**Background**

Teaching and preparation laboratories keep powders, crystals and liquids in small amounts, and staff take them out by scoop, funnel or pipette many times a day. They need a clear, wide-neck glass reagent bottle with a stopper, nominal capacity 100 mL. Bottles are carried and stored in lidded trays. Strong alkali and hydrofluoric acid are kept elsewhere.

**Goals**

- Hold 100 mL below the neck, with at least 15 mL of air left when closed.
- Pass a scoop 24 mm wide.
- Keep liquid in if the closed bottle is knocked over.
- After the stopper is pushed home with 10 N, open with a pull of at most 20 N or a twist of at most 500 N mm.
- Let the user put the stopper down on the bench without its sealing face touching anything.

**Constraints**

- Volume: 50,000 a year.
- Tray cells are 58 mm square and 120 mm high under the lid. The closed bottle must fit.
- Empty mass with stopper: at most 160 g, as full trays are carried by hand.
- The bottle must accept the laboratory's ware with NS 29/22 cones, and the stopper must close other bottles with NS 29/22 sockets (ISO 383: 29.2 mm at the wide end, 22 mm long, taper 1:10 on the diameter).
- A palm may press on the stopper with 250 N.
- Contents include water and ethanol. Bottle and stopper are sterilised apart in dry heat at 160 °C, warmed and cooled slowly. Rinse water may be 30 K hotter or colder than the ware.
- The maker is a glassworks with its own grinding shop. Its split moulds form only shapes that are round about their axis. Its two-part tools can form other shapes, but can't release an undercut.

---

**What the joint already decides**

The NS 29/22 interface fixes the neck's bore: 29.2 mm at the mouth, 27.0 mm at 22 mm down. As the stopper must also fit other sockets of that size, I close the bottle with the same taper and add no thread or gasket. The angle suits this. The tangent of the half angle is 0.05, and dry ground glass has a friction of roughly 0.4 to 0.9, so the stopper wedges and stays.

The stopper's material is open. Polyethylene softens well below 160 °C. PTFE survives the heat, but it creeps under a steady wedge load and would lose its gauge size. Glass on glass keeps its size, and if both pieces are the same glass they grow alike when the store warms. I choose soda-lime glass for both. Borosilicate would take a larger thermal shock, but it needs hotter working, and slow dry heat at 160 °C doesn't call for it.

**Getting 100 mL into the tray cell**

A slim body is tempting, since it leaves room for fingers in the cell. At 44 mm outside and a 2.2 mm wall, the bore is 39.6 mm and 100 mL stands 81 mm deep. With shoulder, neck and stopper above, the closed bottle comes to about 127 mm, over the 120 mm limit. At 51.5 mm outside the bore is 47.1 mm, its area is 1,742 mm², and 100 mL needs about 58 mm. The level then stands 61.7 mm above the bench, where the shoulder has just begun to draw in. The bottle is 95 mm high.

The wall is 2.2 mm. A 3 mm wall would feel sturdier, but it adds about 19 g, which takes the whole to about 164 g, and it pushes the 100 mL level well up the shoulder.

The shoulder slopes at 33°, so a washed bottle drains when it stands upside down. It runs into the body through a 13 mm round and into the neck through a 4 mm cove, because blown glass thins at sharp corners. The base is pushed up 1 mm in the middle, so the bottle stands on a ring and doesn't rock on a bulge. The glass there is 3 to 4 mm thick.

The neck is 34 mm outside. Below the lip its wall is about 2.6 mm, growing to about 3.7 mm at the foot of the joint. The lip is 42.5 mm across and 4 mm thick. It backs the mouth, where the neck would otherwise be thinnest, and cuts off the stream when pouring.

**A stopper that can be put down**

A ball knob is easy to grip, but it rolls, and the cone then lies on the bench. A flat disc can be turned over and stood on its head with the cone upwards. I make it 49 mm across and 5 mm thick. It overhangs the lip by about 3 mm a side and clears it by about 6 mm, so fingers reach the rim. That gap also matters to the seat: at 1:10, an error of 0.1 mm in diameter moves the stopper 1 mm. The cones must be the only stop, and the head must never touch the lip.

Between head and cone is a waist 24 mm across. It lets the grinding wheel run out above the cone.

A solid stopper is simpler to press, but it fails twice. Filling the hollow with glass adds about 9 mL, or 23 g, and takes the whole from 145 g to about 168 g. It also leaves only 12 mL of air above 100 mL of contents. So the plug is hollow and open at its end: 19 mm across under the head, 21 mm at the mouth and 30.5 mm deep. The wall is about 2.5 mm at the waist and at most 4.9 mm at the wide end of the cone, which also helps annealing.

The top of the head has a sunk field with eight shallow flutes across it. The field lies 0.5 mm below the rim, so the parked stopper rests on a smooth circle about 45 mm across and not on the ribs between the flutes.

**Hot forming, then grinding to gauge**

At 50,000 a year, moulds are justified for both pieces. The bottle is pressed to a parison and blown in a split mould. The stopper is pressed head down: a bottom plate forms the rim and field, two halves form waist and cone, a ring closes the end and a plunger forms the hollow. The waist is an undercut, so the halves are needed; they leave a line about 0.05 mm high on it. The hollow and the underside of the head have 2° of draft.

The split mould can't form the flutes, and a two-part tool that could would trap the waist. So they are cut with a 9 mm ball and polished, 0.5 mm deep.

Hot glass doesn't hold a joint's tolerance. Socket and cone each carry 0.3 mm of stock a side. Both pieces are annealed, then ground wet. The bore opens into the shoulder below the socket, so that tool runs out too. The mouth is rounded to 0.6 mm and both ends of the cone to 1 mm in the same grinding, so no sharp glass edge meets another.

The plug is 24 mm long, 2 mm more than the standard joint. It ends about 1.5 mm below the socket's ground band, so no ledge wears in the band. The ground faces overlap over 22 mm, about 1,930 mm².

Nothing is bought in but the clip and the puller named at the end. After grinding, both pieces are washed, dried apart and gauged. The bottle is stood on its base, the stopper is lowered straight in at the same temperature and seated lightly, and the pair is packed upright. The tip enters with over 1.1 mm of play a side, so it finds the mouth easily.

**Check against the brief**

- *100 mL below the neck, 15 mL of air:* met. The level is at 61.7 mm; the air is about 21 mL, 9 of them in the stopper.
- *24 mm scoop:* met. The narrowest point is the foot of the ground socket, about 26.9 mm.
- *Tray cell:* met without the clip, to be checked with it. The bare closed bottle is 51.5 mm across and 106.5 mm high; 0.1 mm of error on both cones adds 2 mm.
- *160 g:* to be checked with the clip. At the nominal wall the glass comes to 145 g, which leaves 15 g; even without the clip, a mean wall over about 2.8 mm would miss the limit.
- *Opening after a 10 N push:* met by calculation without the clip, to be checked with it. With the stopper's weight, the force on the wall is 10.4 / (0.05 + 0.4) = 23 N. The pull is 23 × (0.4 − 0.05) + 0.4 = 8.5 N and the twist 0.4 × 23 × 14 = 130 N mm. At a friction of 0.9 they are about 10 N and 140 N mm. If it seats at 0.4 but sticks at 0.9, the pull reaches the limit of 20 N, but the twist, 0.9 × 23 × 14 = 290 N mm, stays under 500.
- *Stopper put down clean:* met; it stands on its rim, cone up.
- *NS 29/22:* met by the ground sizes, with every piece gauged.
- *No spill when knocked over:* missed once warm ethanol has lifted the stopper; otherwise to be tested on samples.
- *250 N palm:* to be tested. Dry, the wall force is 250 / 0.45 = 556 N, or 0.29 MPa on the joint. Hoop stress in the neck below the lip is 0.29 × 15.7 / 2.6 = 1.8 MPa, low for annealed glass. Grease, at a friction of 0.1, would triple it. Bending in the shoulder, and a push off-centre on the head, still need a press test.
- *Water, ethanol and slow dry heat at 160 °C:* met by the glass, with the pieces apart.
- *30 K rinse:* to be tested. The upper bound at the surface is 9×10⁻⁶ × 70,000 × 30 / 0.78 = 24 MPa. Ground glass can fail near that, so the actual stress must be worked out too; if it leaves no margin, both pieces must change to borosilicate, which would see about 8 MPa.

Some weak spots remain, and two of them I can't accept. A stopper driven in with 250 N needs about 3 N m to twist free. Forced by hand, the glass could break and cut the user, so each bottle is to be sold with a warning to free a jammed stopper only in cut-resistant gloves and goggles. That leaves the hazard open: it also needs a puller that bears on the lip and lifts the head with 195 N, or about 470 N if the joint seats at a friction of 0.4 but sticks at 0.9, away from the hand. This isn't designed yet, and the glass must be checked under its load. The dry joint isn't airtight without grease. Each 10 kPa inside pushes the stopper up with about 6 N, so one seated with 10 N lets go near 14 kPa. That protects the glass, though not once a palm has driven the stopper in. With 100 mL of ethanol I estimate that some 12 K of warming is enough to lift one seated with 10 N. Then only its weight of 0.4 N holds it, and a knock spills the ethanol. Before release the bottle needs a spring clip that lets the pressure out and pushes the stopper home again, within the tray cell, the 160 g and the limits for opening. The model doesn't have it yet. Still to be worked out are how it holds to the neck, what force reseats the stopper without jamming it, and how it comes off for opening. At the nominal wall it may weigh 15 g, less about 2.4 g for each 0.1 mm that the mean wall is thicker. With 2 mm kept for error on the cones, it may stand 11.5 mm above the head. And the flutes mean 400,000 separate cuts a year, each of them polished. Whether the grinding shop has the hours for 50,000 bottles isn't shown; they must be worked out, and the flutes dropped if it hasn't.

design.py (build123d, millimetres) builds the pieces and their assembly, and ends with product, the parts list, where each made piece names the folder of its shop programs. Its other words: bodies: what moves as one, the first standing still; joints: a tree, each at 0 in the pose drawn; holds_by: the pair that keeps a setting, or hand, or load; loose: taken away before the rest moves; stops: copies that meet at the end of a range; order: each copy with the way it comes from, and how far; show: about six seconds of the product at work; yearly: how many are made in a year; spec: the ratings, loads, sizes and flows of such a product; fills: oil, gas, sand, potting or vacuum in a vessel, not drawn.

FILE: design.py
"""Wide-neck reagent bottle, 100 mL, with a ground flat-head stopper."""
from math import cos, radians, sqrt, tan

from build123d import *


GLASS = "soda-lime glass"

# Ground joint NS 29/22, ISO 383
JOINT_D = 29.2
JOINT_L = 22
TAPER = 1 / 10  # on the diameter
STOCK = 0.3  # a side, ground off socket and cone; covers the scatter of hot glass
RUN_OUT = 2  # of the wheel past the joint

# Bottle
BODY_R = 51.5 / 2
HEIGHT = 95
HEEL = 4
SHOULDER = 13
SHOULDER_SLOPE = 33  # degrees
NECK_R = 17
NECK_Z = 72  # where the slope of the shoulder meets the neck
NECK_COVE = 4
LIP_R = 21.25
LIP_T = 4
LIP_EDGE = 1
MOUTH_EDGE = 0.6  # ground with the socket; leads the stopper in
WALL = 2.2  # 100 mL stand at the foot of the shoulder
FLOOR_Z = 4  # inside, above the standing ring
PUSH_UP = 1
RING_R = 19  # inner edge of the standing ring
INNER_ROUND = 4  # at heel and throat

# Stopper, with z = 0 at the wide end of its cone
PLUG_L = JOINT_L + 2  # ends below the socket, which is ground to the standard's full length
PLUG_EDGE = 1  # ground with the cone, at both ends
PLUG_RISE = 0.6  # of the corner that is rounded above the wide end
WAIST_R = 12
WAIST_SLOPE = 30  # degrees
WAIST_COVE = 2.5
HEAD_R = 24.5
HEAD_Z = 6.5
HEAD_T = 5
HEAD_EDGE = 2
DRAFT = 2  # degrees, under the head and in the hollow
HOLLOW_R = 9.5  # under the head; open at the plug's end, so it adds to the air above the contents
CROWN_R = 5.5  # flat top of the hollow, seen as a ring through the head
FIELD_R = 21  # of the flutes
RIM_R = 22  # inner edge of the smooth rim, on which the stopper is parked
FIELD_SINK = 0.5  # keeps the ribs between the flutes below the rim
FIELD_EDGE = 1
FLUTES = 8
FLUTE_PITCH = 4.6
FLUTE_DEPTH = 0.5
FLUTE_R = 4.5  # cut and polished, since the split mould forms only what is round
SEAM = 0.05  # trace that the joint of the mould's halves leaves on the waist

LIFT = 30  # takes the plug clear of the lip
TWIST = 30  # degrees, to free it
CARRY = 50  # takes the bottle off the bench


def joint_r(depth):
    """Radius of the ground taper at a depth below its wide end."""
    return (JOINT_D - depth * TAPER) / 2


def rise(run, degrees):
    return run * tan(radians(degrees))


def shoulder_z(r, inset=0):
    """Height of the shoulder's slope at a radius, outside or some way into the glass."""
    return NECK_Z - rise(r - NECK_R, SHOULDER_SLOPE) - inset / cos(radians(SHOULDER_SLOPE))


# Half sections as formed hot: (r, z), or (r, z, radius) at a rounded corner
THROAT_Z = shoulder_z(joint_r(JOINT_L), WALL)
BOTTLE_OUTSIDE = [
    (0, PUSH_UP),
    (RING_R / 2, PUSH_UP, 2 * RING_R),
    (RING_R, 0, RING_R),
    (BODY_R, 0, HEEL),
    (BODY_R, shoulder_z(BODY_R), SHOULDER),
    (NECK_R, NECK_Z, NECK_COVE),
    (NECK_R, HEIGHT - LIP_T, LIP_EDGE),
    (LIP_R, HEIGHT - LIP_T, LIP_EDGE),
    (LIP_R, HEIGHT, LIP_EDGE),
    (0, HEIGHT),
]
BOTTLE_INSIDE = [
    (0, FLOOR_Z),
    (BODY_R - WALL, FLOOR_Z, INNER_ROUND),
    (BODY_R - WALL, shoulder_z(BODY_R - WALL, WALL), SHOULDER - WALL),
    (joint_r(HEIGHT - THROAT_Z) - STOCK, THROAT_Z, INNER_ROUND),
    (joint_r(0) - STOCK, HEIGHT, MOUTH_EDGE),
    (NECK_R, HEIGHT),
    (NECK_R, HEIGHT + RUN_OUT),
    (0, HEIGHT + RUN_OUT),
]
TOP = HEAD_Z + HEAD_T
FIELD_Z = TOP - FIELD_SINK
HOLLOW = [
    (0, HEAD_Z),
    (HOLLOW_R, HEAD_Z, HOLLOW_R - CROWN_R),
    (HOLLOW_R + rise(HEAD_Z + PLUG_L, DRAFT), -PLUG_L, PLUG_EDGE),
    (WAIST_R, -PLUG_L),
    (WAIST_R, -PLUG_L - RUN_OUT),
    (0, -PLUG_L - RUN_OUT),
]


def stopper_outside(stock=0):
    """Half section of the stopper: as ground, or as pressed with stock on its cone."""
    return [
        (0, -PLUG_L),
        (joint_r(PLUG_L) + stock, -PLUG_L, PLUG_EDGE),  # cone NS 29/22
        (joint_r(-PLUG_RISE) + stock, PLUG_RISE - rise(stock, WAIST_SLOPE), PLUG_EDGE),
        (WAIST_R, PLUG_RISE + rise(joint_r(-PLUG_RISE) - WAIST_R, WAIST_SLOPE), WAIST_COVE),
        (WAIST_R, HEAD_Z - rise(HEAD_R - WAIST_R, DRAFT), WAIST_COVE),
        (HEAD_R, HEAD_Z, HEAD_EDGE),
        (HEAD_R, TOP, HEAD_EDGE),
        (RIM_R, TOP, FIELD_EDGE),
        (FIELD_R, FIELD_Z, FIELD_EDGE),
        (0, FIELD_Z),
    ]


# Lines that the wheels follow
SOCKET = [
    (joint_r(JOINT_L + RUN_OUT), HEIGHT - JOINT_L - RUN_OUT),
    (joint_r(0), HEIGHT, MOUTH_EDGE),
    (NECK_R, HEIGHT),
]
CONE = stopper_outside()[:4]
FLUTE_Z = FIELD_Z - FLUTE_DEPTH + FLUTE_R
FLUTE_W = 2 * sqrt(FLUTE_R**2 - (FLUTE_R - FLUTE_DEPTH) ** 2)
FLUTE_XS = [(k - (FLUTES - 1) / 2) * FLUTE_PITCH for k in range(FLUTES)]


def flute_end(x):
    """How far the flute at x runs to front and back, so that its round ends touch the edge of the field."""
    return sqrt((FIELD_R - FLUTE_W / 2) ** 2 - x**2)


def half_section(corners, plane=Plane.XZ):
    """The face inside the corners, rounded where they give a radius."""
    with BuildSketch(plane) as section:
        with BuildLine():
            Polyline([corner[:2] for corner in corners], close=True)
        make_face()
        for r, z, radius in (corner for corner in corners if len(corner) == 3):
            fillet(section.vertices().sort_by_distance((r, z))[0], radius)
    return section.sketch


def make_bottle():
    with BuildPart() as bottle:
        revolve(half_section(BOTTLE_OUTSIDE), Axis.Z)
        revolve(half_section(BOTTLE_INSIDE), Axis.Z, mode=Mode.SUBTRACT)
        # Ground socket NS 29/22
        bore = half_section([(0, SOCKET[0][1]), *SOCKET, *BOTTLE_INSIDE[-2:]])
        revolve(bore, Axis.Z, mode=Mode.SUBTRACT)
    return bottle.part


def make_stopper():
    with BuildPart() as stopper:
        revolve(half_section(stopper_outside()), Axis.Z)
        # Seam down the front and back of the waist, where the mould parts
        with BuildSketch(Plane.YZ) as waist:
            add(Pos(SEAM, 0) * half_section(stopper_outside(), Plane.XY))
            with Locations((0, HEAD_Z / 2)):
                Rectangle(2 * HEAD_R, HEAD_Z - 2 * PLUG_EDGE, mode=Mode.INTERSECT)
        seam = extrude(waist.sketch, SEAM, both=True)
        mirror(seam, Plane.XZ)
        revolve(half_section(HOLLOW), Axis.Z, mode=Mode.SUBTRACT)
        for x in FLUTE_XS:
            with BuildSketch(Plane.YZ.offset(x)) as flute:
                with Locations((0, FLUTE_Z)):
                    SlotCenterToCenter(2 * flute_end(x), 2 * FLUTE_R)
                split(bisect_by=Plane.XZ.offset(-FLUTE_Z), keep=Keep.BOTTOM)
            revolve(flute.sketch, Axis((x, 0, FLUTE_Z), (0, 1, 0)), mode=Mode.SUBTRACT)
    return stopper.part


if __name__ == "__main__":
    assembly = Compound(children=[
        Location((0, 0, 0)) * make_bottle(),  # Bottle-1
        Location((0, 0, HEIGHT)) * make_stopper(),  # Stopper-1
    ])

SEAT = ["Stopper-1", "Bottle-1"]
BY_BODY = {"grip": "Bottle-1", "at": [BODY_R, 0, HEIGHT / 2], "mate": "bench", "by": ["weight"], "source": "worked"}
BY_HEAD = {"grip": "Stopper-1", "at": [HEAD_R, 0, HEIGHT + HEAD_Z + HEAD_T / 2], "hold": "Bottle-1",
           "by": [SEAT], "source": "worked"}

product = {
    "name": "Wide-neck reagent bottle, 100 mL, with ground glass stopper",
    "yearly": 50000,
    "pieces": {  # clear all over, though grinding frosts socket and cone
        "Bottle": {"folder": "bottle", "material": GLASS, "finish": "clear"},
        "Stopper": {"folder": "stopper", "material": GLASS, "finish": "clear"},
    },
    "bodies": {"bottle": ["Bottle-1"], "stopper": ["Stopper-1"]},
    # The stopper turns all round and comes right out. Friction holds it in the self-locking taper,
    # which takes up scatter by seating deeper; its interference, far under a micron, is drawn as none
    "joints": [{
        "name": "stopper", "type": "turn-slide", "on": "bottle", "moves": "stopper",
        "at": [0, 0, HEIGHT], "axis": [0, 0, 1], "range": [0, LIFT], "loose": True, "holds_by": SEAT,
    }],
    "stops": [{"joint": "stopper.slide", "at": 0, "between": SEAT}],
    "order": [{"put": ["Bottle-1"]}, {"put": ["Stopper-1"], "from": [0, 0, 1], "travel": LIFT}],
    "show": [
        {"move": {"stopper.turn": TWIST}, "seconds": 1},
        {"move": {"stopper.slide": LIFT}, "seconds": 2},
        {"move": {"stopper.slide": 0}, "seconds": 2},
        {"move": {"stopper.turn": 0}, "seconds": 1},
    ],
    "fills": [{"in": "Bottle-1", "of": "water", "litres": 0.1}],
    "spec": {
        "size": [2 * BODY_R, 2 * BODY_R, HEIGHT + TOP],
        "grams": 145,  # empty and unpacked
        "mates": [["Bottle-1", "NS 29/22 socket"], ["Stopper-1", "NS 29/22 cone"]],
        "wetted": ["Bottle-1", "Stopper-1"],
        "meets": ["water", "ethanol"],  # and most reagents, but no hydrofluoric acid or strong alkali
        "range_c": [5, 160],  # stores at room temperature; dry heat only with the stopper out, in steps under 40 K
        "loads": [{"on": "Stopper-1", "newtons": 250, "way": [0, 0, -1]}],  # a palm on the head
        "flows": [{"of": "water", "bar": 0, "in": [0, 0, HEIGHT / 2], "out": [LIP_R, 0, HEIGHT + HEAD_Z / 2],
                   "open": {"stopper.slide": LIFT}, "shut": {"stopper.slide": 0}}],
        # The bottle is lifted full. The twist starts from a dry stopper seated with 10 N, at a friction of 0.4;
        # after it, only the stopper's weight wedges it. Parking it, filling, pouring and wiping are left out
        "acts": [
            {"act": "lift", "from": 0, "to": CARRY, **BY_BODY, "curve": [[0, 2.4], [CARRY, 2.4]]},
            {"act": "twist the stopper free", "joint": "stopper.turn", "from": 0, "to": TWIST, **BY_HEAD,
             "curve": [[0, 0], [1, 130], [5, 47], [TWIST, 47]]},
            {"act": "ground joint open", "joint": "stopper.slide", "from": 0, "to": LIFT, **BY_HEAD,
             "curve": [[0, 3.3], [0.2, 0.42], [LIFT, 0.42]]},
            {"act": "ground joint close", "joint": "stopper.slide", "from": LIFT, "to": 0, **BY_HEAD,
             "curve": [[LIFT, -0.42], [0.2, -0.42], [0, 10]]},
        ],
    },
}
